We build electric motors and supply them to builders of printing machines, who fit them into their own frames. They need a servo motor with a toothed-belt pulley to drive print units that start, hold and reverse all day. The hall reaches 40 °C, with ink mist and wash water.

The pulley must go on at any angle, so that the print register can be set, and come off without hammer blows. The machine offers no coolant. It has a 230 V supply besides the servo drive's own. We won't buy press tools for large sheet parts.

The motor's face must follow IEC 60072, FT165 (130 mm spigot, four M10 threads). It must also take four M12 screws on a 215 mm circle, which our customers' brackets use. This machine has four M12 places of its own, measured from the shaft axis and seen from the pulley end:
- 150 mm left, at 100 mm above and 100 mm below
- 150 mm right, at 30 mm above and 100 mm below

| Target or limit | Value |
|---|---|
| Volume | 3,000 a year |
| Torque | 70 Nm continuous at standstill, 160 Nm for a second |
| Top speed | 4,000 rpm |
| Supply from the drive | 400 V, three-phase |
| Belt | 14M profile, 40 mm wide; 34-tooth pulley |
| Belt pull on the shaft | 2.5 kN |
| Bearing life at full pull and speed | 20,000 h |
| Position feedback | absolute over at least 3,000 turns |
| Cables | power: size 1.5 connector, M50 ring, leaving towards the pulley; feedback: M23, 12 pins |
| Length, width, height | 800 × 400 × 330 mm |
| Mass | 60 kg |
| Protection | IP65 |

**Design reasoning**

### What the belt asks of the motor

The pulley's pitch diameter is 34 × 14 / π = 151.5 mm. Peak torque pulls the belt with 160 / 0.0758 = 2.1 kN, so the 2.5 kN limit includes some pretension. Continuous torque needs 0.92 kN.

### 70 Nm without coolant

In still air I expect about 48 Nm from a 260 mm stator stack of 172 mm diameter, an estimate still to be tested. Copper loss grows with torque squared, so 70 Nm means (70 / 48)² = 2.1 times the heat.

| Option | Result |
|---|---|
| Longer motor in still air | stack 260 × 70 / 48 = 379 mm; the stator's steel alone gains 46% of 14.7 kg, or 6.8 kg |
| Liquid jacket | the machine has no coolant |
| Axial blower behind the motor | 3.8 kg with its shroud, and 97 mm beyond the encoder cover |

The blower wins on mass. It runs from the 230 V supply, so cooling continues while the shaft holds still. Air passes the encoder cover and sweeps the housing's ribs.

The housing is an extrusion. A casting 425 mm long with 1.5° of draft would grow 11 mm thicker on each side. Its section also has coolant ducts, unused here.

### Torque, voltage and smooth running

The winding gives 1.49 Nm/A, so 70 Nm takes 47 A. At 4,000 rpm it induces 1.49 × 419 / √3 = 360 V; with the winding's drop, 70 Nm needs an estimated 370 V of the drive's 400.

With 36 slots and eight poles, cogging repeats every 5°. Eight rings of magnets, each turned 1.25° from the last, spread it over two full periods. Skewing the stator would do the same, but would make coils harder to insert. The rotor sheet has eight keyways, one for each ring, so one stamping serves all 128 places. Its windows save about 7 kg.

A 0.5 mm glass-fibre band holds the magnets. At full speed their 2.0 kg press outwards with 0.21 MPa, which puts 0.21 × 56.8 / 0.5 = 24 MPa into the band, which bears several hundred.

### Belt pull ahead of the face

The belt runs 58.5 mm ahead of the mounting face, 87 mm from the front bearing's middle. The bearings stand 417 mm apart, so the front one carries 2.5 × (417 + 87) / 417 = 3.0 kN, or 3.2 kN with the rotor and pulley weights added. A 6309 (C = 55.3 kN) lasts (55.3 / 3.2)³ × 10⁶ turns, about 21,500 h at 4,000 rpm. The rear 6306 (C = 29.6 kN) sees under 1 kN, spring thrust included: 29.6³ × 10⁶ turns, over 100,000 h.

One bearing must slide as the housing outgrows the shaft: 417 × 11.5 × 10⁻⁶ × 50 K = 0.24 mm. Fixing the front would pass that movement to the encoder. I fix the rear and let the front slide against a wave spring. An O-ring in its seat resists creep.

The shaft is weakest at the shoulder of its 32 mm end. Bending there is 2,500 N × 56.5 mm = 141 Nm, or 44 MPa; peak torque adds 25 MPa of shear. Tripled for the sharp corner, they make 3 × √(44² + 3 × 25²) = 185 MPa, under C45's fatigue strength of about 250 MPa.

### A pulley that sets at any angle

A key would carry the torque but fix the angle. Instead, a slit cone bush clamps the plain shaft. Six M8 screws at 20 Nm pull with about 75 kN. With 4° of cone and friction of 0.12, the grip is 75 / tan 10.8° × 0.12 × 0.016 = 0.75 kNm, less what bends the jaws. That is over four times peak torque. Three holes are tapped M10 for forcing screws, which free the cone without a blow.

### Three bolt patterns

The front flange carries the FT165 threads and the four 14 mm holes on 215 mm. The machine's own pattern would need a flange more than 300 mm wide, useless to other customers. A 15 mm aluminium plate adapts it: bored for the spigot, tapped M12 on 215 mm and drilled for the machine.

Belt pull and motor weight tip the joint with about 280 Nm. That is 280 / (2 × 0.152) = 0.9 kN a screw, against 20 kN of preload. I keep preload there because the washers press on cast aluminium: 20 kN / 160 mm² = 125 MPa, and A380 yields at about 160. The screws reach 14 mm into the plate's threads and shear them with 20 kN / 460 mm² = 43 MPa, of about 140 at yield.

The flange and housing hold the plate's middle flat, so it bends between their screws and the machine's. The machine's uneven holes put up to 1.0 kN on one of them, 78 mm from the nearest flange screw. If only the 60 mm strip beside the bore took that, it would see 78 Nm / (60 × 15² / 6 mm³) = 35 MPa, against a yield of 240 MPa and a fatigue strength of about 95. The corner gives about 0.14 mm, which tilts the pulley by 0.08°; belts usually allow 0.25°. The fitting instructions must ask for 24 mm washers under the machine's own screws, whose bare heads could dent aluminium.

### Leads and water

Three phase leads, an earth and two thermistor leads reach the power socket in a cast elbow on top. It opens on a slant, so the contacts click in by hand. The encoder's lead ends at a socket on its cover. The fan's sheathed lead has a spare loop, so its socket can be soldered outside the shroud.

O-rings close both shields, the encoder cover, the elbow's foot and the power socket; gaskets close the elbow's lid and the feedback socket; a lip seal closes the shaft. The bought fan is itself IP65. Pulley, bush and shaft end are bare steel and still need rust protection.

### Pieces and processes

| Piece | Material | Process and what it asks |
|---|---|---|
| Housing | aluminium 6063-T6 | extruded, sawn, bored; constant section |
| Front flange, rear shield, encoder cover, elbow, lid | aluminium A380 | die-cast, seats machined (the lid is only drilled); draft, even walls |
| Shaft | steel C45 | turned, ground between centres |
| Rotor sheets | steel DC01 | stamped in one stroke |
| Balance rings | aluminium 6061-T6 | turned |
| Slot liners, wedges | PET-based insulation | die-cut and folded; cut from strip |
| Bearing retainer | mild steel S235 | laser-cut, tapped |
| Torque arm | stainless spring steel 301 | laser-cut |
| Lid gasket | foam | die-cut |
| Shroud, bulkhead, cover plate | steel DC01, 1.5 mm | cut flat, folded where needed; no large press tool |
| Mounting plate | aluminium 6061-T6 | sawn from plate, milled, bored, tapped |
| Pulley, clamping bush | steel C45 | turned, milled |
| Pulley flanges | mild steel S235 | laser-cut, flared on the lathe |

Bought: bearings, seals, magnets, wire, lamination pack, encoder, fan, connectors, lifting eyes and screws.

### Assembly and service

1. Heat the housing to 150 °C. Its seat grows about 0.5 mm and takes the stator pack, which is 0.25 mm oversize. Pin it.
2. Insert the rotor with its rear shield, then fit the front flange and seal.
3. Fit the elbow, leads and lid, then the encoder and its cover.
4. Bolt on the plate before the lifting eyes, because the front eye blocks a long driver.
5. Slide on the blower, then clamp the pulley.

To reach the encoder, the blower must slide about 185 mm to the rear. That takes 893 mm in all, over the 800 mm allowed, so the buyer must say whether the room is there.

### Check against the brief

| Target | Verdict |
|---|---|
| 3,000 a year, no large press tools | met; the shroud is folded |
| 70 Nm continuous at 40 °C, 160 Nm peak | to be tested, also held where one phase carries 47 × √2 = 66 A; the blower's cooling must be worked out first |
| 4,000 rpm on 400 V | to be tested; peak torque needs an estimated 390 V, so low mains will cost speed or torque; the buyer must give the drive's lowest output, and below 390 V the winding needs fewer turns |
| Belt and pulley | met: 14M, 34 teeth, 45 mm between flanges |
| Any angle, no blows | met |
| 2.5 kN pull, 20,000 h | to be tested; fatigue life is about 21,500 h with the weights pulling the same way, but the sealed-in grease may not last as long when hot: work out its life at the bearing's temperature, and order a better grease if it falls short |
| 3,000 turns | met, 4,096 |
| FT165, 215 mm circle, machine's holes | met; the plate covers the FT165 threads when fitted |
| Connectors | met: size 1.5, M50, towards the pulley; M23, 12 pins |
| 800 × 400 × 330 mm | met, 708 × 350 × 291 mm |
| 60 kg | missed, about 63 kg |
| IP65 | to be tested; the shaft seal's lip runs at 9.4 m/s, and its grease is still to be specified |

Plate and pulley make up 9 kg of the mass, so the motor can be hoisted without them at about 54 kg; the front eye must then come out again while the plate is bolted on. On the hoist that would leave the motor hanging by one eye, so the fitting instructions must say that the three screws clear of the front eye are tightened before it comes out. The spigot centres in the plate over only 3.5 − 2 × 0.8 = 1.9 mm; screw friction carries the load: 4 × 20 × 0.1 = 8 kN, against 4.6 kN from pull, weight and peak torque.

The plate is aluminium to save mass: in steel it would weigh 8.6 kg, which is 8.6 × (1 − 2.7 / 7.85) = 5.6 kg more, and bring the motor to 69 kg. At about 63 kg the target is still missed, so the buyer must say whether the complete motor may weigh that much or the 60 kg leaves out the pulley.

design.py (build123d, millimetres) builds the pieces and their assembly, and ends with product, the parts list, where each made piece names the folder of its shop programs. Its other words: bodies: what moves as one, the first standing still; joins: how the copies of a body hold; joints: a tree, each at 0 in the pose drawn; flexible: thin and springy; cables: drawn only; order: each copy with the way it comes from, and how far; show: about six seconds of the product at work; stands: false if it is held, hung or bolted down; mounted: what a wall, door or bench holds; set: formed after fitting; part_of: the larger machine; in_place: wound, tied or threaded where it sits; carries: the load of its use; yearly: how many are made in a year; spec: the ratings, loads, sizes and flows of such a product; drives: what moves each axis; tolerances: datums, sizes and fits that matter, by piece. Part 1 of 3:

FILE: design.py
"""Synchronous servo motor, frame 192, with axial blower, mounting plate and timing pulley.

Pieces on the motor's axis are built along z, which runs from the drive end to the blower; their y points up.
Sizes ending in _AT are stations on that axis, counted from the mounting face of the flange.
"""

import math
from functools import cache

from build123d import *


# Shop practice
STOCK = 0.5  # machining stock on die castings
DRAFT = 1.5  # degrees on die-cast walls
CORE_DRAFT = 3  # degrees in pockets and on cores
CAST_R = 1  # in the inside corners of die castings
LEAD_IN = 0.8  # chamfer at seats and spigots
SLIDE_FIT = 0.08  # taken off a register's diameter
GASKET_T = 1
GASKET_GAP = 0.85  # a gasket as squeezed

# Metric screws: pitch, clearance hole, head diameter, key (ISO 4762)
PITCH = {3: 0.5, 4: 0.7, 5: 0.8, 8: 1.25, 10: 1.5, 12: 1.75}
CLEAR = {3: 3.4, 4: 4.5, 5: 5.5, 8: 9, 12: 14}
HEAD = {3: 5.5, 4: 7, 5: 8.5, 8: 13, 12: 18}
KEY = {3: 2.5, 4: 3, 5: 4, 8: 6, 12: 10}
CSK_HEAD = 11.2  # ISO 10642 M5

# Drive-end face, IEC 60072 form B14: FT165, with the maker's own through holes in the corners
FRAME = 192
FLANGE_T = 19
FLANGE_CLIP = 20
SPIGOT_D = 130  # j6
SPIGOT_H = 3.5
FACE_CIRCLE, FACE_SCREW = 165, 10  # the four threads of FT165
FACE_THREAD, FACE_DRILLED = 15, 17.5  # blind, so that the motor stays sealed
BOLT_CIRCLE = 215  # the corner holes, which take the plate
BOLT = 12

# Housing
HOUSING_END_AT = 444
HOUSING_L = HOUSING_END_AT - FLANGE_T
HOLLOW_FROM = 65  # centre plane to the walls of the corner hollows
HOLLOW_R = 11
GROOVE_FIRST = 39
GROOVE_PITCH = 10
GROOVE_W = 5
GROOVE_DEEP = 11
RIB_R = 0.8
T_MOUTH, T_W, T_LIP, T_DEEP = 5.4, 8.6, 1.8, 6.3  # the first groove takes slot nuts of size 5
RAW_BORE = 170  # as extruded
DUCT_FROM, DUCT_TO, DUCT_WALL, DUCT_R = 19, 32, 3, 1.5  # coolant ducts of the section, unused with a blower
STATOR_D = 172
ENTRY_D = 173  # lets the stator in up to its seat
REGISTER_D = 174
REGISTER_H = 11
REGISTER_DEEP = 12
SHIELD_SCREW = 8
SHIELD_SCREW_XY = (53, 78)
SHIELD_THREAD = 18
PORT_D = 6.75  # screw ports, extruded at the tap's core size
EYE_AT = (80, 330)
EYE_ANGLE = (135, 45)
EYE_SEAT_R = 96
EYE_SEAT_D = 22
EYE, EYE_SHANK, EYE_COLLAR, EYE_OUTER, EYE_INNER = 8, 13, 20, 36, 20  # DIN 580 M8
EYE_BUSH, EYE_BUSH_PITCH, EYE_BUSH_L = 12, 1.25, 9.5  # closed at its foot, so that an eye comes out without opening the motor
EYE_BUSH_D, EYE_BUSH_H, EYE_BUSH_FLOOR = 21, 5.5, 1.2
RAMP_DEEP, RAMP_ANGLE = 2.5, 20  # the rear end of each side leads the shroud's tabs on

# Stator
STACK_AT = 95
LAMINATION_T = 0.5
LAMINATIONS = 520
STACK_L = LAMINATIONS * LAMINATION_T
WELD_GROOVE_R, WELD_ANGLE = 2, 25  # behind teeth, and clear of the eyes
PIN_D, PIN_L, PIN_AT = 6, 14, STACK_AT + STACK_L / 2  # backs up the shrink fit
PIN_HOLE = 5.97  # stock reamer: the pin is tight, and seals its hole
STATOR_OVERSIZE = 0.25  # of the pack over its seat: the hot housing gains 0.1 on it
STATOR_SHRINK = 0.1  # the part of that which is drawn
STATOR_BORE = 116
SLOTS = 36
SLOT_MOUTH = 3
SLOT_FROM = 59.2
SLOT_TO = 78
SLOT_R = 2
TOOTH_W = 4.6
LINER_T = 0.3
LINER_PAST = 3  # cuff beyond each end of the stack
WEDGE_T, WEDGE_R = 0.5, 0.5
WEDGE_LEG = 5  # lies inside the liner
SLOT_PLAY = 0.05
HEAD_GAP = 5  # stack to winding head
HEAD_L = 34
HEAD_FROM, HEAD_TO = 60.5, 80
HEAD_R = 7
PAPER_R = (67, 73.5)  # phase paper between the three tiers of each head
THERMISTOR_AT = 380
THERMISTOR_D, THERMISTOR_L = 4, 5

# Rotor
POLES = 8
MAGNET_RINGS = 8
MAGNET_L = 32
MAGNET_T = 4
MAGNET_ARC = 35
MAGNET_SKEW = 1.25  # degrees from ring to ring, against cogging
ROTOR_L = MAGNET_RINGS * MAGNET_L
ROTOR_AT = STACK_AT + (STACK_L - ROTOR_L) / 2
ROTOR_D = 105
ROTOR_SHEET_T = 2  # the yoke's flux is steady, so its sheets may be thick
RING_SHEETS = MAGNET_L // ROTOR_SHEET_T
MAGNET_RIB_H, MAGNET_PLAY = 1.2, 0.1  # ribs between the magnets, in mm and in degrees a side
ROTOR_KEY, ROTOR_KEY_DEEP, KEYWAY_TO, KEY_PLAY = 3, 1.8, 22.4, 0.06
WINDOW_FROM, WINDOW_TO = 25.5, 43  # leaves a yoke for 1.5 T
SPOKES, SPOKE_W = 4, 4
WINDOW_R, PUNCH_R = 3, 0.4
BAND_T = 0.5
BALANCE_D = 112
BALANCE_HUB_D = 60
BALANCE_T, BALANCE_L = 5, 12
BALANCE_SHRINK = 0.1  # the hot aluminium loses 0.04 of it

# Shaft: plain end 32 k6 x 58 with centre hole DIN 332 DS M12
SHAFT_END_D, SHAFT_END_L = 32, 58
SHAFT_SHOULDER_AT = -2
SHAFT_TIP_AT = SHAFT_SHOULDER_AT - SHAFT_END_L
CENTRE_THREAD, CENTRE_DEEP = 12, 24
CENTRE_MOUTH = 0.7  # radius of a 60 degree centre over its thread's diameter
CORE_D = 42
CORE_PLAY = 0.06  # filled by the stack's adhesive
BALANCE_BORE = CORE_D - CORE_PLAY - BALANCE_SHRINK
COLLAR_D = 54
NECK_D = 38  # abutment of the rear bearing
K6 = 0.01  # the middle of k6, on the shaft end and both journals
TAPER_AT, TAPER_L, TAPER_D, TAPER = 466, 16, 14, 1 / 10
ENCODER_SCREW, ENCODER_SCREW_L, ENCODER_THREAD = 5, 35, 12

# Bearings and seals
FRONT_BEARING = (45, 100, 25, 62.2)
FRONT_BEARING_AT = 16
REAR_BEARING = (30, 72, 19, 44.6)  # 6306
REAR_BEARING_AT = 436
SPRING_OD, SPRING_ID, SPRING_T, SPRING_H = 99, 87, 1.1, 3.5
SEAL_OD, SEAL_W, SEAL_AT = 62, 7, 1
CLIP_GROOVE, CLIP_SLOT, CLIP_T = 28.6, 1.6, 1.5  # DIN 471 30 x 1.5
CLIP_EDGE = 3
SHIELD_RING = (170, 2.5)  # O-ring, bore and cord
COVER_RING = (104, 2)
SEAT_RING, SEAT_RING_AT, SEAT_GROOVE_D = (100, 2), 34, 103.4  # keeps the sliding bearing's outer ring from creeping in its warm seat
ELBOW_RING, ELBOW_GROOVE_W, ELBOW_GROOVE_DEEP = (41, 1.5), 2, 1.15
GLAND_W = 1.36  # groove width over cord
SEAT_GROOVE_W = round(SEAT_RING[1] * GLAND_W, 1)

# Front flange, die-cast
CAST_WALL = 4.5
POCKET_DEEP = 13
RING_RIB_R = 83
BOLT_BOSS_D = 21
FACE_BOSS_D = 20
FACE_CAP_D, FACE_CAP_AT = 16, 22  # closes each thread of the face from behind
DISH_AT = 7
SEAL_HUB_D = 72
FRONT_HOLE_D = 49
FRONT_HUB_D = 110
FRONT_HUB_END_AT = 42
HUB_RIB_T = 3.5
HUB_RIB_END_AT = 27

# Rear shield, die-cast; built from the housing's end face
SHIELD_D = 184
SHIELD_T = 6
EAR_D = 18
DRUM_D = 138
DRUM_H = 16
DRUM_FLOOR = DRUM_H - 5  # the rear bearing's shoulder
RELIEF_D, RELIEF_DEEP = 64, 1.2  # the shoulder bears on the outer ring only
REAR_HOLE_D = 44
REAR_HUB_D = 82
REAR_HUB_GAP = 0.3  # the retainer bears on the bearing, not on the hub
COVER_SPIGOT_D, COVER_SPIGOT_H = 107.3, 7  # squeezes the O-ring by 17%
PRY_FROM, PRY_W, PRY_DEEP = 55, 8, 2  # two notches for levering the cover off
RETAINER_D, RETAINER_BORE, RETAINER_T = 98, 63, 6
RETAINER_SCREW, RETAINER_SCREW_L, RETAINER_CIRCLE = 5, 30, 85
RETAINER_BOSS_D = 10
POST_D, POST_H, POST_CIRCLE = 9, 8, 76
ARM_SCREW = 4
SMALL_THREAD = 9  # depth of the M4 threads in the shield

# Encoder and torque arm
ENCODER_D, ENCODER_L, ENCODER_PAD = 58, 40, 1.6
ENCODER_SHAFT_D = 20
ENCODER_SEAT = 41  # from the big end of the taper to the head of the central screw
ENCODER_FIX, ENCODER_FIX_CIRCLE = 3, 47
ENCODER_PLUG_R, ENCODER_PLUG_Z, ENCODER_PLUG_W = 34, 30, 12
ENCODER_PLUG_ANGLE = 215  # clear of the arm's screws, and far enough round for the cover to lift off on its lead
ARM_T, ARM_LEAF, ARM_SPOKE, ARM_EYE, ARM_R = 0.5, 1, 6, 8.5, 1
ARM_OD, ARM_ID = 35, 24
ARM_AT = HOUSING_END_AT + DRUM_H + POST_H

# Encoder cover, die-cast
COVER_AT = HOUSING_END_AT + DRUM_H
COVER_D, COVER_H, COVER_WALL, COVER_EDGE_R = 114, 66, 3.5, 5
COVER_TURN = -25  # the feedback socket leans to the far side
COVER_SCREW, COVER_CIRCLE, COVER_SCREW_ANGLE = 4, 123, 65
COLUMN_D, COLUMN_BORE, COLUMN_FOOT = 15, 8, 5
PAD_W, PAD_L, PAD_R = 28, 30, 62  # leaves 2 mm under the socket's blind threads
SIGNAL_Z, SIGNAL_HOLE, SIGNAL_SCREW, SIGNAL_PITCH, SIGNAL_THREAD = 15, 14, 3, 19.8, 4.9
SIGNAL_FLANGE, SIGNAL_FLANGE_T, SIGNAL_D, SIGNAL_L = 26, 3, 20, 51
SIGNAL_NOSE, SIGNAL_NOSE_L = 23, 12  # M23 x 1
SIGNAL_TAIL = 5
CAP_D, CAP_L = 26, 24

# Power connector: the elbow is built on the middle of its foot, x to the rear and z up
ELBOW_AT = 377
ELBOW_W = 50
ELBOW_H = 66
ELBOW_HEEL = 10
ELBOW_NOSE = -45
ELBOW_CHIN = 22
ELBOW_SLOPE = 40
ELBOW_SIDE, ELBOW_WALL = 8.5, 5
ELBOW_SCREW, ELBOW_SCREW_L, ELBOW_PITCH = 4, 14, 23
LEAD_HOLE_D, LEAD_HOLE_X = 20, -3
SLEEVE_BORE, SLEEVE_WALL, SLEEVE_L = 18, 1.2, 17
EARTH_X, EARTH_TURN, EARTH_SCREW_L = 15.5, 40, 16
EARTH_SPOT_D, EARTH_SPOT_DEEP = 9, 0.5  # spot-faced and left bare
SOCKET_Z, SOCKET_FACE, SOCKET_NECK_D = 41, -61, 48
SOCKET_PILOT_D, SOCKET_PILOT_L, SOCKET_SEAL_D, SOCKET_DEEP = 38, 8, 36, 16  # the socket's stepped seat
SOCKET_RING, SOCKET_RING_DEEP = (33.5, 1.5), 11
LOCK_SCREW, LOCK_SCREW_L, LOCK_SEAT, LOCK_ANGLES = 4, 6, 1.5, (230, 310)  # two set screws under the neck clock and hold the socket
SLOPE_L = (ELBOW_H - ELBOW_HEEL) / math.sin(math.radians(ELBOW_SLOPE))
LID_L, LID_W, LID_T, LID_TIP = 85, 49, 3.5, 1.2
HOOD_W, HOOD_H, HOOD_WALL = 37, 31.5, 2.5
HOOD_CROWN = (-1.5, 16)
LID_SCREW, LID_SCREW_X, LID_SCREW_Y, LID_THREAD = 3, 8, 21.5, 7
FLUTE_D = 7
FOAM_T, FOAM_GAP = 1.5, 1  # the lid's gasket, free and as squeezed
LID_FOOT_L, LID_FOOT_W = 8, 5  # the lid's screws clamp through these feet

# Power socket and plug, built from the elbow's face along the plug
INSERT_D, INSERT_RIM_D, INSERT_RIM_T = 30, 32.5, 2
LATCH_T, LATCH_L, LATCH_BARB, LATCH_Z = 1, 14, 0.5, 1  # four latches hold the insert in its shell
CONTACT_CIRCLE, CONTACT_D, CONTACT_TAIL = 18, 6, 24
SENSE_CIRCLE, SENSE_D = 22, 2.5
CONTACT_L, EARTH_AHEAD, CONTACT_DEEP = 9, 1.5, 12  # pins on the motor, of which earth makes first, and sunk sockets in the live plug
COUPLING_THREAD, COUPLING_D, COUPLING_L = 50, 57, 25
SOCKET_L, PLUG_NOSE_D = 19, 42
PLUG_STEP_D, PLUG_STEP_TO = 48, 52
PLUG_GROOVE_Z, PLUG_KNURL_Z, PLUG_KNURL_L, KNURL_RIBS = 38.5, (28, 41), 8, 60
PLUG_D, PLUG_TO = 40, 100
PLUG_HEX, PLUG_HEX_L, GLAND_HEX_FROM = 39, 5, 114
GLAND_D, GLAND_FROM, GLAND_TO, GLAND_THREAD = 39, 109, 135, 32
CABLE_D = 20
MATING_Z = 6  # face of the socket's insert
LUG_T, LUG_REACH, LUG_H, LUG_BARREL = 0.8, 7.5, 13, 5
TOOTHED_WASHER = (4.3, 8, 0.5)  # DIN 6798 A M4, under each lug
SPRING_WASHER = (4.6, 7.6, 0.9)  # DIN 127 B M4, on each lug

# Mounting plate: centred on the spigot and bolted to the flange
PLATE_W, PLATE_H, PLATE_T = 350, 250, 15
PLATE_CORNER = 1
PLATE_BORE = SPIGOT_D + SLIDE_FIT  # the middle of 130 F8
PLATE_HOLE_D = 14
PLATE_HOLES = [(-150, 30), (-150, -100), (150, 100), (150, -100)]
BOLT_L = 35
BOLT_WASHER = (13, 20, 2)  # ISO 7092 M12
AXIS_HEIGHT = PLATE_H / 2

# Pulley for an HTD 14M belt, 40 wide
TEETH, BELT_PITCH, PITCH_LINE = 34, 14, 1.4
PULLEY_D = round(TEETH * BELT_PITCH / math.pi - 2 * PITCH_LINE, 1)
GAP_R, GAP_DEEP, TIP_R = 4.8, 6.2, 1.4
PULLEY_FACE_AT = -85
PULLEY_W = 45
DISC_D, DISC_THICK, DISC_BORE = 184, 4, 100.5
FLARE_W, FLARE_H = 9, 1.8
DISC_SCREW, DISC_SCREW_L, DISC_CIRCLE, DISC_THREAD = 5, 12, 124, 10
PULLEY_HUB_D, PULLEY_HUB_L = 76, 12
BUSH_D, BUSH_T, BUSH_RECESS_D = 100, 18, 50
BUSH_RECESS_L = 32  # the jaws bend in the thin neck round it
BUSH_BORE = SHAFT_END_D + 0.04  # the middle of 32 F7: it slides on by hand
JACK_SCREW = 10  # forcing threads in every second screw hole
BUSH_DRAW = 2  # room to draw the cone in
CONE_D, CONE_ANGLE = 57, 4
CONE_GAUGE, CONE_BAND = 20, 0.04  # gauge plane from the cone's mouth, and plus or minus on the diameter there
BUSH_SCREW, BUSH_SCREW_L, BUSH_CIRCLE, BUSH_SCREWS, BUSH_SCREW_ANGLE = 8, 25, 72, 6, 16
BUSH_THREAD = 17
COUNTERBORE_D, COUNTERBORE_DEEP = 15, 9
SLIT_W, SLIT_SAW_D, SLIT_FROM = 2, 125, 14
BUSH_L = DISC_THICK + PULLEY_W + PULLEY_HUB_L

# Blower shroud, built from its front edge
SHEET_T, BEND_R = 1.5, 1.5
SHROUD_AT, SHROUD_L = 348, 275
SHROUD_W, SHROUD_FLAT = 202, 145
SEAM_X, SEAM_H, SEAM_FROM = 26, 11, 160
SEAM_SCREW, SEAM_SCREW_Z, SEAM_SCREW_UP = 4, (176, 260), 5.8
HANG_D, HANG_Z = 6, 249
OPENING_W, OPENING_L = 128, 144
LANCE_W, LANCE_L, LANCE_ROOT = 23, 27, 39  # each tab is as long as its window
TAB_PLAY = 0.2  # room for both coats, which the screws take up in the sheet's give
LANCE_H = (SHROUD_W - FRAME) / 2 - SHEET_T - TAB_PLAY
CLAMP_SCREW, CLAMP_Z, CLAMP_HOLE = 5, 27, 6
CLAMP_WASHER = (5.3, 15, 1)  # ISO 7093 M5
RIVET_D, RIVET_HOLE, RIVET_Z, RIVET_PITCH = 3.2, 3.3, 223, 20
TOP_FROM, TOP_L, TOP_W = 100, 60, 136
TOP_NOTCH_X, TOP_NOTCH_L, TOP_R = 29, 43, 3
TOP_SCREW, TOP_SCREW_X, TOP_SCREW_Z = 4, 61, 152
COLLAR_H = 1.2  # drawn collars for threads
STUD, STUD_L, STUD_X, STUD_Z = 4, 10, 45, 125  # the shroud's own earth, on a bare spot of its floor under the top opening
BULKHEAD_Z, AIR_D = 257, 140
TAB_W, TAB_L = 34, 42
CORNER_R = (SHROUD_W + SHROUD_FLAT) / 2 / math.sqrt(2)  # axis to the outside of a chamfer

# Fan, guard and blower plug (EN 175301-803 form A)
FAN_D, FAN_L, FAN_HUB_D, FAN_BLADES = 150, 55, 66, 7
FAN_CIRCLE, FAN_ANGLE, FAN_SCREW, FAN_EAR_T, FAN_STRUT = 162, 135, 4, 8, 6
FAN_GLAND_ANGLE, FAN_GLAND_Z, FAN_GLAND_L, FAN_BOSS_R = 68, 46, 16, 80
FAN_EARTH_ANGLE, FAN_EARTH_Z = 305, 45
FAN_LEAD_D, FAN_LOOP_R = 5.5, 84
GUARD_RINGS, GUARD_FROM, GUARD_PITCH, GUARD_WIRE, GUARD_LIFT, GUARD_EYE = 6, 30, 7.6, 1.8, 4, 2.5
MAINS_X, MAINS_Z, MAINS_W, MAINS_BASE, MAINS_H = 57, 242, 28, 4.5, 27
MAINS_HOLE, MAINS_SCREW, MAINS_SCREWS = 14, 3, [(10.5, 7.5), (-10.5, -7.5)]
MAINS_PITCH, BLADE_T, BLADE_W, BLADE_L = 18, 0.8, 6.3, 10  # form A: live faces neutral, and earth stands square to them
MAINS_TAIL_D, MAINS_TAIL, BOOT_WALL, BOOT_L = 11, 6, 1.1, 14
MAINS_GLAND_D, MAINS_GLAND_L, MAINS_GLAND_UP = 20, 22, 16

UP = (Align.CENTER, Align.CENTER, Align.MIN)
DOWN = (Align.CENTER, Align.CENTER, Align.MAX)


def tan(degrees):
    return math.tan(math.radians(degrees))


def polar(radius, degrees):
    return radius * math.cos(math.radians(degrees)), radius * math.sin(math.radians(degrees))


def circle_of(diameter, count, start=0):
    return [polar(diameter / 2, start + 360 / count * k) for k in range(count)]


def square_of(pitch):
    return [(x * pitch / 2, y * pitch / 2) for x, y in ((1, 1), (-1, 1), (-1, -1), (1, -1))]


def section(points, plane=Plane.XZ):
    """A closed outline; a third number rounds that corner."""
    with BuildSketch() as flat:
        with BuildLine():
            Polyline(*[p[:2] for p in points], close=True)
        make_face()
        for x, y, radius in (p for p in points if len(p) == 3):
            fillet(flat.vertices().sort_by_distance((x, y, 0))[0], radius)
    return plane * flat.sketch


def is_corner(face, vertex):
    """Whether the outline of a flat face has a kink at this vertex."""
    ways = [edge % end for edge in face.edges() for end in (0, 1) if (edge @ end - Vector(vertex)).length < 0.001]
    return ways[0].cross(ways[1]).length > 0.01


def folded(points, thickness, radius):
    """The section of a sheet that is bent along this middle line."""
    with BuildSketch() as flat:
        with BuildLine():
            FilletPolyline(*points, radius=radius + thickness / 2)
        trace(line_width=thickness)
    return flat.sketch


def drafted(face, height, degrees):
    """A core that rises along z from this face and narrows."""
    with BuildPart() as core:
        extrude(face, amount=height, dir=(0, 0, 1))
        draft([f for f in core.faces() if abs(f.normal_at().Z) < 0.5], Plane.XY.offset(face.center().Z), degrees)
        fillet(core.faces().sort_by(Axis.Z)[-1].edges(), CAST_R)
    return core.part


def drilled_depth(size, deep):
    return deep + 3 * PITCH[size]


@cache
def tapped(size, deep, drilled=None):
    """A blind tapped hole, down from z = 0."""
    core, end = (size - PITCH[size]) / 2, drilled or drilled_depth(size, deep)
    with BuildPart() as hole:
        revolve(section([(0, 0), (size / 2, 0), (size / 2, -deep), (core, -deep), (core, -end), (0, -end - core * tan(20))]), Axis.Z)
    return hole.part


def facing(point, normal, x_dir=None):
    return Location(Plane(point, x_dir=x_dir, z_dir=normal) if x_dir else Plane(point, z_dir=normal))


def gland(ring, middle):
    """Floor radius and both edges of an O-ring's groove."""
    return ring[0] / 2, middle - ring[1] * GLAND_W / 2, middle + ring[1] * GLAND_W / 2


SHIELD_SCREWS = [(sx * x, sy * y) for x, y in (SHIELD_SCREW_XY, SHIELD_SCREW_XY[::-1]) for sx in (1, -1) for sy in (1, -1)]
BOLTS = circle_of(BOLT_CIRCLE, 4, 45)
FACE_THREADS = circle_of(FACE_CIRCLE, 4, 45)
RETAINER_SCREWS = circle_of(RETAINER_CIRCLE, 4, 45)
POSTS = circle_of(POST_CIRCLE, 2)
ENCODER_FIXES = circle_of(ENCODER_FIX_CIRCLE, 2, 90)
COVER_SCREWS = circle_of(COVER_CIRCLE, 4, COVER_SCREW_ANGLE)
COVER_THREADS = circle_of(COVER_CIRCLE, 4, COVER_SCREW_ANGLE + COVER_TURN)
ELBOW_SCREWS = [*square_of(ELBOW_PITCH), (EARTH_X, 0)]
DISC_SCREWS = circle_of(DISC_CIRCLE, 4, 45)
BUSH_HOLES = circle_of(BUSH_CIRCLE, BUSH_SCREWS, BUSH_SCREW_ANGLE)
JACK_HOLES = BUSH_HOLES[::2]
FAN_SCREWS = circle_of(FAN_CIRCLE, 2, FAN_ANGLE)


# Housing and shields


@cache
def housing_section():
    half, floor = FRAME / 2, REGISTER_D / 2 + DUCT_WALL
    duct = [(math.sqrt(floor**2 - y**2), y) for y in (DUCT_FROM, DUCT_TO)] + [(half - DUCT_WALL, y) for y in (DUCT_TO, DUCT_FROM)]
    with BuildSketch() as profile:
        Rectangle(FRAME, FRAME)
        with GridLocations(2 * (HOLLOW_FROM + half), 2 * (HOLLOW_FROM + half), 2, 2):
            RectangleRounded(FRAME, FRAME, HOLLOW_R, mode=Mode.SUBTRACT)
        with PolarLocations(half, 4):
            with Locations(*[(0, side * (GROOVE_FIRST + k * GROOVE_PITCH)) for side in (1, -1) for k in (1, 2)]):
                SlotOverall(2 * GROOVE_DEEP, GROOVE_W, mode=Mode.SUBTRACT)
            with Locations((0, GROOVE_FIRST), (0, -GROOVE_FIRST)):
                Rectangle(2 * T_DEEP, T_MOUTH, mode=Mode.SUBTRACT)
                with Locations((-(T_LIP + T_DEEP) / 2, 0)):
                    RectangleRounded(T_DEEP - T_LIP, T_W, RIB_R / 2, mode=Mode.SUBTRACT)
        fillet([v for v in profile.vertices() if max(abs(v.X), abs(v.Y)) > half - 0.01], RIB_R)
        Circle(RAW_BORE / 2, mode=Mode.SUBTRACT)
        with Locations(*SHIELD_SCREWS):
            Circle(PORT_D / 2, mode=Mode.SUBTRACT)
        with PolarLocations(0, 4):
            for side in (1, -1):
                add(section([(x, side * y, DUCT_R) for x, y in duct], Plane.XY), mode=Mode.SUBTRACT)
    return profile.sketch


def housing_bores():
    """What is bored from the front and from the rear, each from its mouth inward."""
    register, seat_from = REGISTER_D / 2, STACK_AT - FLANGE_T
    seat_to, lead = seat_from + STACK_L + 2, 2  # a lead-in of 20 degrees spares the O-ring
    front = [(register + lead * tan(20), 0), (register, lead), (register, REGISTER_DEEP), (RAW_BORE / 2, REGISTER_DEEP)]
    rear = [(r, HOUSING_L - z) for r, z in front[:3]]
    rear += [(ENTRY_D / 2, HOUSING_L - REGISTER_DEEP), (ENTRY_D / 2, seat_to + lead), (STATOR_D / 2, seat_to), (STATOR_D / 2, seat_from), (RAW_BORE / 2, seat_from)]
    return front, rear


def eye_seats():
    return [facing((*polar(EYE_SEAT_R, angle), at - FLANGE_T), (*polar(1, angle), 0), (*polar(1, angle + 90), 0)) for at, angle in zip(EYE_AT, EYE_ANGLE)]


def pin_seat(start):
    """The stator pin's place under the housing, for a piece that starts at this station."""
    return facing((0, -FRAME / 2, PIN_AT - start), (0, 1, 0))


def ramp_seat(side):
    """The middle of the ramp at the rear end of one side."""
    middle = (side * (FRAME - RAMP_DEEP) / 2, 0, HOUSING_L - RAMP_DEEP / tan(RAMP_ANGLE) / 2)
    return facing(middle, (side, 0, tan(RAMP_ANGLE)), (0, 1, 0))


def make_housing():
    front, rear = housing_bores()
    elbow_seat = facing((0, FRAME / 2, ELBOW_AT - FLANGE_T), (0, 1, 0), (0, 0, 1))
    with BuildPart() as housing:
        extrude(housing_section(), amount=HOUSING_L)
        revolve(section([(0, 0), *front, *rear[::-1], (0, HOUSING_L)]), Axis.Z, mode=Mode.SUBTRACT)
        with Locations(facing((0, 0, 0), (0, 0, -1), (1, 0, 0)), (0, 0, HOUSING_L)):
            with Locations(*SHIELD_SCREWS):
                Cylinder(SHIELD_SCREW / 2, SHIELD_THREAD, align=DOWN, mode=Mode.SUBTRACT)
        with Locations(*eye_seats()):
            Cylinder(EYE_SEAT_D / 2, FRAME / 4, align=UP, mode=Mode.SUBTRACT)
            Cylinder(EYE_BUSH / 2, EYE_SHANK, align=DOWN, mode=Mode.SUBTRACT)
        with Locations(ramp_seat(1), ramp_seat(-1)):
            Box(FRAME, 8 * RAMP_DEEP, 2 * RAMP_DEEP, align=UP, mode=Mode.SUBTRACT)
        with Locations(elbow_seat):
            with Locations((LEAD_HOLE_X, 0)):
                Cylinder(LEAD_HOLE_D / 2, FRAME / 4, mode=Mode.SUBTRACT)  # way of the leads
            with Locations(*ELBOW_SCREWS):
                Cylinder(ELBOW_SCREW / 2, FRAME / 4, mode=Mode.SUBTRACT)
        with Locations(pin_seat(FLANGE_T)):
            Cylinder(PIN_HOLE / 2, PIN_L, align=UP, mode=Mode.SUBTRACT)
    return housing.part


def register_cut(face, way, out):
    """The turned register of a shield, from its end to the rim of the seating face."""
    radius, end = (REGISTER_D - SLIDE_FIT) / 2, face + way * REGISTER_H
    return [(radius - LEAD_IN, end), (radius, end - way * LEAD_IN), (radius, face), (out, face)]


def front_flange_cuts():
    """Turned outlines: the bearing seat, the register, the seal seat, and the spigot with the mounting face."""
    bore, seat, spigot = FRONT_BEARING[1] / 2, FRONT_BEARING_AT - SPRING_H, SPIGOT_D / 2
    out = FRAME / math.sqrt(2) - FLANGE_CLIP / 2
    return (
        [(bore + LEAD_IN, FRONT_HUB_END_AT), (bore, FRONT_HUB_END_AT - LEAD_IN), (bore, seat), (FRONT_HOLE_D / 2 - 1, seat)],
        register_cut(FLANGE_T, 1, out),
        [(SEAL_OD / 2 + STOCK, 0), (SEAL_OD / 2, SEAL_AT), (SEAL_OD / 2, SEAL_AT + SEAL_W), (FRONT_HOLE_D / 2 - 1, SEAL_AT + SEAL_W)],
        [(spigot - LEAD_IN, -SPIGOT_H), (spigot, LEAD_IN - SPIGOT_H), (spigot, 0), (out, 0)],
    )


@cache
def front_flange_casting():
    lean, steep = tan(DRAFT), tan(CORE_DRAFT)
    back, floor, seat = FLANGE_T + STOCK, POCKET_DEEP + CAST_WALL, FRONT_BEARING_AT - SPRING_H + STOCK
    spigot, register, end = SPIGOT_D / 2 + STOCK, REGISTER_D / 2 + STOCK, FLANGE_T + REGISTER_H
    bore, hub, hub_l = FRONT_BEARING[1] / 2 - STOCK, FRONT_HUB_D / 2, FRONT_HUB_END_AT - seat
    ring, seal, dish_back = spigot - CAST_WALL, SEAL_OD / 2 - STOCK, DISH_AT + CAST_WALL
    inner = register - CAST_WALL - 1
    middle = [
        (FRONT_HOLE_D / 2, seat), (FRONT_HOLE_D / 2 + CAST_WALL * steep, SEAL_AT + SEAL_W - STOCK),
        (seal - SEAL_W * steep, SEAL_AT + SEAL_W - STOCK), (seal, 0), (SEAL_HUB_D / 2, 0), (SEAL_HUB_D / 2 + DISH_AT * steep, DISH_AT, 1.5),
        (ring - (DISH_AT + SPIGOT_H) * steep, DISH_AT, 1.5), (ring, -SPIGOT_H), (spigot, -SPIGOT_H), (spigot + SPIGOT_H * steep, -STOCK),
        (register + REGISTER_H * lean, -STOCK), (register + REGISTER_H * lean, back), (register, end), (inner + REGISTER_H * steep, end), (inner, floor, 1.5),
        (ring + 1, floor, 1.5), (ring + 1 - CAST_WALL * steep, dish_back, 1.5), (hub + hub_l * lean, dish_back, 1.5),
        (hub, FRONT_HUB_END_AT), (bore, FRONT_HUB_END_AT), (bore - hub_l * lean, seat),
    ]
    with BuildSketch(Plane.XY.offset(-SPIGOT_H / 2)) as pockets:
        Rectangle(FRAME - 2 * CAST_WALL, FRAME - 2 * CAST_WALL)
        chamfer(pockets.vertices(), FLANGE_CLIP - CAST_WALL / 2)
        Circle(RING_RIB_R + HUB_RIB_T / 2, mode=Mode.SUBTRACT)
        Circle(RING_RIB_R - HUB_RIB_T / 2)
        Circle(spigot + 1, mode=Mode.SUBTRACT)
        with PolarLocations(0, 4, angular_range=180):
            Rectangle(2 * FRAME, HUB_RIB_T, mode=Mode.SUBTRACT)
        with Locations(*BOLTS):
            Circle(BOLT_BOSS_D / 2, mode=Mode.SUBTRACT)
        with Locations(*FACE_THREADS):
            Circle(FACE_BOSS_D / 2, mode=Mode.SUBTRACT)
        fillet(pockets.vertices(), 2)
    with BuildSketch(Plane.XY.offset(-STOCK)) as pin_mouth:
        Circle((FACE_SCREW - PITCH[FACE_SCREW] - STOCK) / 2)
    pin = drafted(pin_mouth.sketch.face(), FACE_DRILLED + STOCK, CORE_DRAFT)
    with BuildPart() as caps:
        with Locations(*[(x, y, floor - 1) for x, y in FACE_THREADS]):
            Cone(FACE_CAP_D / 2 + STOCK, FACE_CAP_D / 2, FACE_CAP_AT - floor + 1, align=UP)
        Cylinder(register - 1, FRAME, mode=Mode.INTERSECT)
    with BuildPart() as casting:
        with BuildSketch(Plane.XY.offset(back)) as outline:
            Rectangle(FRAME, FRAME)
            chamfer(outline.vertices(), FLANGE_CLIP)
            fillet(outline.vertices(), 3)
        extrude(amount=-back - STOCK, taper=1)
        Cylinder(register - 1, FRAME, mode=Mode.SUBTRACT)
        revolve(section(middle), Axis.Z)
        for pocket in pockets.sketch.faces():
            add(drafted(pocket, POCKET_DEEP + SPIGOT_H / 2, CORE_DRAFT), mode=Mode.SUBTRACT)
        with BuildSketch(Plane.XY.offset(dish_back - 1)):
            with PolarLocations((hub + ring) / 2 + 0.5, 8):
                Rectangle(ring - hub + 4, HUB_RIB_T + 1)
        extrude(amount=HUB_RIB_END_AT - dish_back, taper=CORE_DRAFT)
        add(caps.part)
        fillet(casting.edges(Select.NEW), CAST_R)
        with Locations(*FACE_THREADS):
            add(pin, mode=Mode.SUBTRACT)
        with Locations(*[(x, y, -STOCK) for x, y in BOLTS]):
            Cone(CLEAR[BOLT] / 2 - STOCK / 2, CLEAR[BOLT] / 2 - STOCK / 2 - back * tan(2), back + STOCK, align=UP, mode=Mode.SUBTRACT)
    return casting.part


def make_front_flange():
    bearing, register, seal, spigot = front_flange_cuts()
    floor, low, high = gland(SHIELD_RING, FLANGE_T + REGISTER_H / 2)
    with BuildPart() as flange:
        add(front_flange_casting())
        for cut in (bearing, seal):
            revolve(section([(cut[-1][0], cut[0][1]), *cut]), Axis.Z, mode=Mode.SUBTRACT)
        for cut in (register, spigot):
            revolve(section([*cut, (cut[-1][0], cut[0][1])]), Axis.Z, mode=Mode.SUBTRACT)
        revolve(section([(floor, low), (FRAME / 2, low), (FRAME / 2, high), (floor, high)]), Axis.Z, mode=Mode.SUBTRACT)
        with Locations((0, 0, SEAT_RING_AT)):
            Cylinder(SEAT_GROOVE_D / 2, SEAT_GROOVE_W, mode=Mode.SUBTRACT)
        with Locations(*BOLTS):
            Hole(CLEAR[BOLT] / 2)
        with Locations(*SHIELD_SCREWS):
            Hole(CLEAR[SHIELD_SCREW] / 2)
        with Locations(*[facing((x, y, 0), (0, 0, -1)) for x, y in FACE_THREADS]):
            add(tapped(FACE_SCREW, FACE_THREAD, FACE_DRILLED), mode=Mode.SUBTRACT)
    return flange.part


REAR_HUB_END = REAR_BEARING_AT - HOUSING_END_AT + REAR_HUB_GAP


def rear_shield_cuts():
    """Turned outlines: the bearing seat, the register, and the spigot and seat of the encoder cover."""
    bore, spigot, top = REAR_BEARING[1] / 2, (COVER_SPIGOT_D - SLIDE_FIT) / 2, DRUM_H + COVER_SPIGOT_H
    return (
        [(bore + LEAD_IN, REAR_HUB_END), (bore, REAR_HUB_END + LEAD_IN), (bore, DRUM_FLOOR), (RELIEF_D / 2 - 2, DRUM_FLOOR)],
        register_cut(0, -1, math.hypot(*SHIELD_SCREW_XY) + EAR_D / 2 + 1),
        [(spigot - LEAD_IN, top), (spigot, top - LEAD_IN), (spigot, DRUM_H), (DRUM_D / 2 + 1, DRUM_H)],
    )


@cache
def rear_shield_casting():
    lean, steep = tan(DRAFT), tan(CORE_DRAFT)
    register, spigot, drum = REGISTER_D / 2 + STOCK, COVER_SPIGOT_D / 2 + STOCK, DRUM_D / 2
    bore, hub, hub_l = REAR_BEARING[1] / 2 - STOCK, REAR_HUB_D / 2, DRUM_FLOOR - REAR_HUB_END
    inner, top, face = register - CAST_WALL - 1, DRUM_H + COVER_SPIGOT_H, DRUM_H + STOCK
    middle = [
        (REAR_HOLE_D / 2, DRUM_FLOOR + RELIEF_DEEP), (RELIEF_D / 2 - RELIEF_DEEP, DRUM_FLOOR + RELIEF_DEEP, CAST_R), (RELIEF_D / 2 + STOCK, DRUM_FLOOR - STOCK),
        (bore - hub_l * lean, DRUM_FLOOR - STOCK), (bore, REAR_HUB_END), (hub, REAR_HUB_END),
        (hub + hub_l * lean, DRUM_FLOOR, 1.5), (drum - CAST_WALL - DRUM_FLOOR * steep, DRUM_FLOOR, 1.5), (drum - CAST_WALL, 1, 1.5),
        (inner, 1, 1.5), (inner + REGISTER_H * steep, -REGISTER_H), (register, -REGISTER_H), (register + REGISTER_H * lean, -STOCK),
        (register + REGISTER_H * lean, SHIELD_T), (drum + DRUM_H * lean, SHIELD_T, 1.5), (drum, face), (spigot + COVER_SPIGOT_H * steep, face), (spigot, top),
        (spigot - CAST_WALL - STOCK, top), (spigot - CAST_WALL - STOCK - COVER_SPIGOT_H * steep, DRUM_H, 1), (REAR_HOLE_D / 2 + CAST_WALL * steep, DRUM_H),
    ]
    notch_l = drum + PRY_W - PRY_FROM
    with BuildSketch() as notch_mouth:
        RectangleRounded(notch_l, PRY_W, 2)
    notch = drafted(notch_mouth.face(), PRY_DEEP + STOCK, 2 * CORE_DRAFT)
    with BuildPart() as casting:
        with BuildSketch(Plane.XY.offset(-STOCK)) as outline:
            Circle(SHIELD_D / 2)
            with Locations(*SHIELD_SCREWS):
                Circle(EAR_D / 2)
            fillet([v for v in outline.vertices() if abs(math.hypot(v.X, v.Y) - SHIELD_D / 2) < 0.01 and abs(v.Y) > 1], 5)
        extrude(amount=SHIELD_T + STOCK, taper=CORE_DRAFT)
        Cylinder(register - 1, FRAME, mode=Mode.SUBTRACT)
        revolve(section(middle), Axis.Z)
        with BuildSketch(Plane.XY.offset(DRUM_FLOOR + 1)):
            with PolarLocations((hub + drum) / 2 - 1.5, 4, 20):
                Rectangle(drum - hub - 1, HUB_RIB_T + 0.5)
        extrude(amount=-DRUM_FLOOR, taper=CORE_DRAFT)
        with Locations(*[(x, y, REAR_HUB_END) for x, y in RETAINER_SCREWS]):
            Cone(RETAINER_BOSS_D / 2 - STOCK, RETAINER_BOSS_D / 2, hub_l + 1, align=UP)
        fillet(casting.edges(Select.NEW), CAST_R)
        with Locations(*[(x, y, 2) for x, y in COVER_THREADS]):
            Cone(POST_D / 2 - STOCK, POST_D / 2, DRUM_FLOOR - 1, align=UP)
        with Locations(*[(x, y, DRUM_H - 1) for x, y in POSTS]):
            Cone(POST_D / 2 + STOCK, POST_D / 2, POST_H + 1, align=UP)
        fillet(casting.edges(Select.NEW), CAST_R)
        with Locations(*[(x, y, DRUM_H) for x, y in RETAINER_SCREWS]):
            Cone(CLEAR[RETAINER_SCREW] / 2 - 0.9, CLEAR[RETAINER_SCREW] / 2 - 0.1, 16, align=DOWN, mode=Mode.SUBTRACT)
        with Locations(*[(x, y, DRUM_H + POST_H) for x, y in POSTS]):
            Cone(1.1, 1.55, SMALL_THREAD + 1, align=DOWN, mode=Mode.SUBTRACT)
        with Locations((0, 0, face)):
            with PolarLocations(PRY_FROM + notch_l / 2, 2, 90 + COVER_TURN):
                add(notch, rotation=(180, 0, 0), mode=Mode.SUBTRACT)
    return casting.part


def make_rear_shield():
    bearing, register, spigot = rear_shield_cuts()
    with BuildPart() as shield:
        add(rear_shield_casting())
        revolve(section([(bearing[-1][0], bearing[0][1]), *bearing]), Axis.Z, mode=Mode.SUBTRACT)
        for cut, ring in ((register, gland(SHIELD_RING, -REGISTER_H / 2)), (spigot, gland(COVER_RING, DRUM_H + COVER_SPIGOT_H / 2))):
            floor, low, high = ring
            revolve(section([*cut, (cut[-1][0], cut[0][1])]), Axis.Z, mode=Mode.SUBTRACT)
            revolve(section([(floor, low), (floor + 5, low), (floor + 5, high), (floor, high)]), Axis.Z, mode=Mode.SUBTRACT)
        with Locations(*SHIELD_SCREWS):
            Hole(CLEAR[SHIELD_SCREW] / 2)
        with Locations(*RETAINER_SCREWS):
            Hole(CLEAR[RETAINER_SCREW] / 2)
        with Locations(*[(x, y, DRUM_H) for x, y in COVER_THREADS], *[(x, y, DRUM_H + POST_H) for x, y in POSTS]):
            add(tapped(COVER_SCREW, SMALL_THREAD), mode=Mode.SUBTRACT)
    return shield.part


def make_bearing_retainer():
    with BuildPart() as retainer:
        with BuildSketch():
            Circle(RETAINER_D / 2)
            Circle(RETAINER_BORE / 2, mode=Mode.SUBTRACT)
        extrude(amount=RETAINER_T)
        with Locations(*RETAINER_SCREWS):
            Hole(RETAINER_SCREW / 2)
    return retainer.part


SIGNAL_SEAT = facing((0, PAD_R, SIGNAL_Z), (0, 1, 0), (-1, 0, 0))


def encoder_cover_cut():
    bore, deep = COVER_SPIGOT_D / 2, COVER_SPIGOT_H + 1
    return [(bore + LEAD_IN * tan(30), 0), (bore, LEAD_IN), (bore, deep), (bore - 2, deep)]


@cache
def pad_pins():
    """The cores of the lead's way and of the four threads, which keep the thick pad sound."""
    proud, reach = 3 * STOCK, PAD_R - COVER_SPIGOT_D / 2 + 3
    way, thread = SIGNAL_HOLE / 2 - STOCK / 2, (SIGNAL_SCREW - PITCH[SIGNAL_SCREW]) / 2 - 0.05
    with BuildPart() as pins:
        with Locations(SIGNAL_SEAT * Pos(0, 0, proud)):
            Cone(way - reach * tan(CORE_DRAFT), way, reach + proud, align=DOWN)
            with Locations(*square_of(SIGNAL_PITCH)):
                Cone(thread - SIGNAL_THREAD * tan(CORE_DRAFT), thread, SIGNAL_THREAD + 1 + proud, align=DOWN)
    return pins.part


@cache
def encoder_cover_casting():
    outer, inner, room = COVER_D / 2, COVER_SPIGOT_D / 2 - STOCK, COVER_H - COVER_WALL
    with BuildPart() as casting:
        revolve(section([(0, -STOCK), (outer, -STOCK), (outer - COVER_H * tan(1), COVER_H, COVER_EDGE_R), (0, COVER_H)]), Axis.Z)
        with BuildSketch(Plane.XY.offset(-STOCK)):
            with PolarLocations(COVER_CIRCLE / 2 + 1.5, 4, COVER_SCREW_ANGLE):
                RectangleRounded(COLUMN_D, COLUMN_D, 2, align=(Align.MAX, Align.CENTER))
        extrude(amount=COVER_H - COVER_EDGE_R, taper=0.8)
        with BuildSketch(Plane.XY.offset(-STOCK)):
            with Locations(*COVER_SCREWS):
                Circle(COLUMN_BORE / 2 + 1)
        extrude(amount=COLUMN_FOOT + STOCK, taper=CORE_DRAFT)
        with BuildSketch(Plane.XY.offset(-STOCK)):
            with Locations((0, PAD_R + STOCK + PAD_L * tan(1))):
                RectangleRounded(PAD_W, COVER_D / 4, 2, align=(Align.CENTER, Align.MAX))
        extrude(amount=PAD_L + STOCK, taper=1)
        fillet([e for e in casting.edges(Select.NEW) if e.center().Z > 0], CAST_R)
        revolve(section([(0, -STOCK), (inner, -STOCK), (inner - room * tan(1.2), room, COVER_EDGE_R - 2), (0, room)]), Axis.Z, mode=Mode.SUBTRACT)
        with Locations(*[(x, y, COLUMN_FOOT) for x, y in COVER_SCREWS]):  # each column is open to the outside, as a flute
            Cone(COLUMN_BORE / 2, COLUMN_BORE / 2 + COVER_H * tan(1), COVER_H, align=UP, mode=Mode.SUBTRACT)
        with BuildSketch(Plane.XY.offset(COLUMN_FOOT)):
            with PolarLocations(COVER_CIRCLE / 2, 4, COVER_SCREW_ANGLE):
                Rectangle(COLUMN_D, COLUMN_BORE - 0.2, align=(Align.MIN, Align.CENTER))
        extrude(amount=COVER_H, taper=-1, mode=Mode.SUBTRACT)
        add(pad_pins(), mode=Mode.SUBTRACT)
    return casting.part


def make_encoder_cover():
    with BuildPart() as cover:
        add(encoder_cover_casting())
        split(bisect_by=Plane.XY)
        cut = encoder_cover_cut()
        revolve(section([(cut[-1][0], 0), *cut]), Axis.Z, mode=Mode.SUBTRACT)
        with Locations(*COVER_SCREWS):
            Hole(CLEAR[COVER_SCREW] / 2)
        with Locations(SIGNAL_SEAT):
            Box(PAD_W + 2, 2 * PAD_L, 5, align=UP, mode=Mode.SUBTRACT)
            Cylinder(SIGNAL_HOLE / 2, PAD_W, mode=Mode.SUBTRACT)
            with Locations(*square_of(SIGNAL_PITCH)):
                add(tapped(SIGNAL_SCREW, SIGNAL_THREAD), mode=Mode.SUBTRACT)
    return cover.part

def make_torque_arm():
    """A cross carries two pairs of leaves: those at the posts give along x, those at the encoder along y, and a turn only stretches them."""
    slant = math.degrees(math.atan2(ENCODER_FIX_CIRCLE, POST_CIRCLE))
    with BuildPart() as arm:
        with BuildSketch() as flat:
            Rectangle(POST_CIRCLE + ARM_LEAF, ENCODER_FIX_CIRCLE + ARM_LEAF)
            Rectangle(POST_CIRCLE - ARM_LEAF, ENCODER_FIX_CIRCLE - ARM_LEAF, mode=Mode.SUBTRACT)
            for side in (1, -1):
                SlotCenterToCenter(math.hypot(POST_CIRCLE, ENCODER_FIX_CIRCLE), ARM_SPOKE, rotation=side * slant)
            Circle(ARM_OD / 2)
            with Locations(*POSTS, *ENCODER_FIXES):
                Circle(ARM_EYE / 2)
            fillet([v for v in flat.vertices() if is_corner(flat.face(), v)], ARM_R)
            Circle(ARM_ID / 2, mode=Mode.SUBTRACT)
            with Locations(*POSTS):
                Circle(CLEAR[ARM_SCREW] / 2, mode=Mode.SUBTRACT)
            with Locations(*ENCODER_FIXES):
                Circle(CLEAR[ENCODER_FIX] / 2, mode=Mode.SUBTRACT)
        extrude(amount=ARM_T)
    return arm.part


# Stator


def slot_half(radius, inset=0):
    """Half the width of a slot between teeth with parallel flanks."""
    return radius * tan(180 / SLOTS) - (TOOTH_W / 2 + inset) / math.cos(math.pi / SLOTS)


def slot_outline():
    side = [(STATOR_BORE / 2 - 1, SLOT_MOUTH / 2), (SLOT_FROM, SLOT_MOUTH / 2), (SLOT_FROM, slot_half(SLOT_FROM)), (SLOT_TO, slot_half(SLOT_TO), SLOT_R)]
    return [(x, -y, *r) for x, y, *r in side] + side[::-1]


def make_stator_core():
    with BuildPart() as core:  # a welded pack of laminations, drawn as one solid
        with BuildSketch():
            Circle((STATOR_D + STATOR_SHRINK) / 2)
            Circle(STATOR_BORE / 2, mode=Mode.SUBTRACT)
            with PolarLocations(0, SLOTS):
                add(section(slot_outline(), Plane.XY), mode=Mode.SUBTRACT)
            with PolarLocations(STATOR_D / 2, 4, WELD_ANGLE):
                Circle(WELD_GROOVE_R, mode=Mode.SUBTRACT)
        extrude(amount=STACK_L)
        with Locations(pin_seat(STACK_AT)):
            Cylinder(PIN_HOLE / 2, PIN_L + 0.5, align=UP, mode=Mode.SUBTRACT)
    return core.part


LINER_L = STACK_L + 2 * LINER_PAST
LINER_R = SLOT_R - SLOT_PLAY - LINER_T
WEDGE_FROM = SLOT_FROM + SLOT_PLAY
WEDGE_TO = WEDGE_FROM + WEDGE_LEG
HEAD_MIDDLES = (-HEAD_GAP - HEAD_L / 2, STACK_L + HEAD_GAP + HEAD_L / 2)  # from the front of the stack


def channel_line(lip, back, inset):
    """The middle line of a U that follows both flanks of a slot."""
    return [(lip, -slot_half(lip, inset)), (back, -slot_half(back, inset)), (back, slot_half(back, inset)), (lip, slot_half(lip, inset))]


def liner_line():
    inset = SLOT_PLAY + LINER_T / 2
    return channel_line(WEDGE_FROM + SLOT_PLAY, SLOT_TO - inset, inset)


def wedge_line():
    return channel_line(WEDGE_TO, WEDGE_FROM + WEDGE_T / 2, SLOT_PLAY + LINER_T + WEDGE_T / 2)


def make_slot_liner():
    with BuildPart() as liner:  # reaches up to the tips of the teeth
        extrude(folded(liner_line(), LINER_T, LINER_R), amount=LINER_L, dir=(0, 0, 1))
    return liner.part


def make_slot_wedge():
    with BuildPart() as wedge:  # a cap over the coil: its legs lap the liner
        extrude(folded(wedge_line(), WEDGE_T, WEDGE_R), amount=LINER_L, dir=(0, 0, 1))
    return wedge.part


def make_winding():
    lined, capped = SLOT_PLAY + LINER_T, SLOT_PLAY + LINER_T + WEDGE_T
    front, step, back = WEDGE_FROM + WEDGE_T, WEDGE_TO + 2 * SLOT_PLAY, SLOT_TO - lined
    flank = [(front, slot_half(front, capped), WEDGE_R), (step, slot_half(step, capped)), (step, slot_half(step, lined)), (back, slot_half(back, lined), LINER_R)]
    with BuildPart() as winding:  # one layer: a slot holds one coil side, and each laced head has a tier for each phase
        with BuildSketch(Plane.XY.offset(HEAD_MIDDLES[0])):
            with PolarLocations(0, SLOTS):
                add(section([(x, -y, *r) for x, y, *r in flank] + flank[::-1], Plane.XY))
        extrude(amount=HEAD_MIDDLES[1] - HEAD_MIDDLES[0])
        with BuildSketch(Plane.XZ):
            with Locations(*[((HEAD_FROM + HEAD_TO) / 2, z) for z in HEAD_MIDDLES]):
                RectangleRounded(HEAD_TO - HEAD_FROM, HEAD_L, HEAD_R)
        revolve(axis=Axis.Z)
        with BuildSketch(Plane.XZ):
            with Locations(*[(radius, z) for radius in PAPER_R for z in HEAD_MIDDLES]):
                Rectangle(LINER_T + SLOT_PLAY, HEAD_L + 1)
        revolve(axis=Axis.Z, mode=Mode.SUBTRACT)
        with Locations(facing((0, HEAD_TO, THERMISTOR_AT - STACK_AT), (0, 1, 0))):
            Cylinder(THERMISTOR_D / 2 + SLOT_PLAY, 2 * THERMISTOR_L, mode=Mode.SUBTRACT)
    return winding.part


def make_phase_paper(radius):
    with BuildPart() as paper:  # one turn of tape, its lap left undrawn
        Cylinder(radius + LINER_T / 2, HEAD_L + 0.5)
        Hole(radius - LINER_T / 2)
    return paper.part


def make_thermistor():
    with BuildPart() as thermistor:
        Cylinder(THERMISTOR_D / 2, THERMISTOR_L, align=DOWN)
        fillet(thermistor.edges().sort_by(Axis.Z)[0], THERMISTOR_D / 4)
    return thermistor.part


# Rotor

CORE_FROM = ROTOR_AT - BALANCE_L
CORE_TO = ROTOR_AT + ROTOR_L + BALANCE_L
CLIP_AT = REAR_BEARING_AT + REAR_BEARING[2]
TAPER_END_AT = TAPER_AT + TAPER_L
KEY_SEAT = facing((CORE_D / 2 - ROTOR_KEY_DEEP, 0, ROTOR_AT + ROTOR_L / 2), (1, 0, 0), (0, 0, 1))
ROTOR_KEY_L, KEYWAY_L = ROTOR_L - 1, ROTOR_L + ROTOR_KEY + 1
RING_TURN = MAGNET_SKEW - 360 / POLES  # each ring of sheets takes the key in its next keyway


def shaft_outline():
    """The drive end up to the collar, and the encoder end up to the collar, each from its tip."""
    end, front, rear = [(size + K6) / 2 for size in (SHAFT_END_D, FRONT_BEARING[0], REAR_BEARING[0])]
    core, collar, neck = (CORE_D - CORE_PLAY) / 2, COLLAR_D / 2, NECK_D / 2
    abutment, journal_end = FRONT_BEARING_AT + FRONT_BEARING[2], CLIP_AT + CLIP_SLOT + CLIP_EDGE
    drive = [
        (end - 1, SHAFT_TIP_AT), (end, SHAFT_TIP_AT + 1), (end, SHAFT_SHOULDER_AT), (front - 1, SHAFT_SHOULDER_AT), (front, SHAFT_SHOULDER_AT + 2.5),
        (front, abutment), (collar - LEAD_IN, abutment), (collar, abutment + LEAD_IN), (collar, CORE_FROM),
    ]
    encoder = [
        ((TAPER_D - TAPER_L * TAPER) / 2, TAPER_END_AT), (TAPER_D / 2, TAPER_AT), (TAPER_D / 2, journal_end), (rear - LEAD_IN, journal_end), (rear, journal_end - LEAD_IN),
        (rear, REAR_BEARING_AT), (neck - LEAD_IN, REAR_BEARING_AT), (neck, REAR_BEARING_AT - LEAD_IN), (neck, CORE_TO + 4), (core - 1, CORE_TO + 4), (core, CORE_TO + 1),
        (core, CORE_FROM), (collar, CORE_FROM),
    ]
    return drive, encoder


def make_shaft():
    drive, encoder = shaft_outline()
    with BuildPart() as shaft:
        revolve(section([(0, SHAFT_TIP_AT), *drive, *encoder[-2::-1], (0, TAPER_END_AT)]), Axis.Z)
        revolve(section([(CLIP_GROOVE / 2, CLIP_AT), (NECK_D, CLIP_AT), (NECK_D, CLIP_AT + CLIP_SLOT), (CLIP_GROOVE / 2, CLIP_AT + CLIP_SLOT)]), Axis.Z, mode=Mode.SUBTRACT)
        for size, deep, mouth in ((CENTRE_THREAD, CENTRE_DEEP, facing((0, 0, SHAFT_TIP_AT), (0, 0, -1))), (ENCODER_SCREW, ENCODER_THREAD, Pos(0, 0, TAPER_END_AT))):
            with Locations(mouth):
                add(tapped(size, deep), mode=Mode.SUBTRACT)
                Cone(0, CENTRE_MOUTH * size, CENTRE_MOUTH * size / tan(30), align=DOWN, mode=Mode.SUBTRACT)
        with BuildSketch(Plane(KEY_SEAT)):
            SlotOverall(KEYWAY_L, ROTOR_KEY)
        extrude(amount=ROTOR_KEY, mode=Mode.SUBTRACT)
    return shaft.part


def make_rotor_key():
    with BuildPart() as key:
        Box(ROTOR_KEY_L, ROTOR_KEY, ROTOR_KEY, align=UP)
        chamfer(key.edges().filter_by(Axis.X), 0.2)
    return key.part


def make_rotor_sheet():
    """Ribs set the magnets' pitch, and a keyway for each ring of magnets sets their skew."""
    rib = 360 / POLES - MAGNET_ARC - 2 * MAGNET_PLAY
    with BuildSketch() as windows:
        Circle(WINDOW_TO)
        Circle(WINDOW_FROM, mode=Mode.SUBTRACT)
        with PolarLocations(0, SPOKES // 2, angular_range=180):
            Rectangle(ROTOR_D, SPOKE_W, mode=Mode.SUBTRACT)
        fillet(windows.vertices(), WINDOW_R)
    with BuildPart() as sheet:
        with BuildSketch() as flat:
            Circle(ROTOR_D / 2)
            with PolarLocations(0, POLES, -180 / POLES + MAGNET_ARC / 2):
                Polygon((0, 0), *[polar(ROTOR_D / 2 + MAGNET_RIB_H, side * rib / 2) for side in (-1, 1)], align=None)
            Circle(CORE_D / 2, mode=Mode.SUBTRACT)
            with PolarLocations(KEYWAY_TO, MAGNET_RINGS, angular_range=-MAGNET_RINGS * RING_TURN):
                Rectangle(ROTOR_KEY, ROTOR_KEY + KEY_PLAY, align=(Align.MAX, Align.CENTER), mode=Mode.SUBTRACT)
            fillet([v for v in flat.vertices() if is_corner(flat.face(), v)], PUNCH_R)
            add(windows.sketch, mode=Mode.SUBTRACT)
        extrude(amount=ROTOR_SHEET_T)
    return sheet.part


def balance_ring_outline():
    """Outside and bore, each from the hub's end."""
    outside = [(BALANCE_HUB_D / 2 - LEAD_IN, BALANCE_L), (BALANCE_HUB_D / 2, BALANCE_L - LEAD_IN), (BALANCE_HUB_D / 2, BALANCE_T), (BALANCE_D / 2 - LEAD_IN, BALANCE_T), (BALANCE_D / 2, BALANCE_T - LEAD_IN), (BALANCE_D / 2, 0)]
    bore = BALANCE_BORE / 2
    return outside, [(bore + LEAD_IN, BALANCE_L), (bore, BALANCE_L - LEAD_IN), (bore, LEAD_IN), (bore + LEAD_IN, 0)]


def make_balance_ring():
    outside, bore = balance_ring_outline()
    with BuildPart() as ring:
        revolve(section([*outside, *bore[::-1]]), Axis.Z)
    return ring.part


def make_magnet():
    inner, outer = ROTOR_D / 2 + SLOT_PLAY, ROTOR_D / 2 + MAGNET_T
    with BuildPart() as magnet:
        revolve(section([(inner, 0.1), (outer, 0.1), (outer, MAGNET_L - 0.1), (inner, MAGNET_L - 0.1)]), Axis.Z, MAGNET_ARC)
        chamfer(magnet.edges().filter_by(Axis.Z), PUNCH_R)
    return magnet.part


def make_rotor_band():
    with BuildPart() as band:
        Cylinder(ROTOR_D / 2 + MAGNET_T + BAND_T, ROTOR_L, align=UP)
        Hole(ROTOR_D / 2 + MAGNET_T)
    return band.part


# Bearings, seals and encoder


def raceway(radius, width):
    return [(radius, 0.25 * width), (radius - 0.15 * width, 0.5 * width, 0.2 * width), (radius, 0.75 * width)]


def make_bearing_inner(size):
    bore, race, width = size[0] / 2, size[3] / 2, size[2]
    with BuildPart() as ring:
        revolve(section([(bore, 0, 1.2), (race, 0), *raceway(race, width), (race, width), (bore, width, 1.2)]), Axis.Z)
    return ring.part


def make_bearing_outer(size):
    race, outer, width = size[3] / 2 + 0.03, size[1] / 2, size[2]
    rim = outer - 0.12 * (size[1] - size[0])
    with BuildPart() as ring:  # with its balls and both seals
        revolve(section([(race, 0.6), (rim, 0.6), (rim, 0), (outer, 0, 1.2), (outer, width, 1.2), (rim, width), (rim, width - 0.6), (race, width - 0.6), *raceway(race, width)[::-1]]), Axis.Z)
    return ring.part


def make_wave_spring():
    wave = (SPRING_H - SPRING_T) / 2
    rims = [Edge.make_spline([(*polar(d / 2, a), wave + wave * math.cos(math.radians(3 * a))) for a in range(0, 360, 10)], periodic=True) for d in (SPRING_ID, SPRING_OD)]
    with BuildPart() as spring:  # at its working height
        extrude(Face.make_surface_from_curves(*rims), amount=SPRING_T, dir=(0, 0, 1))
    return spring.part
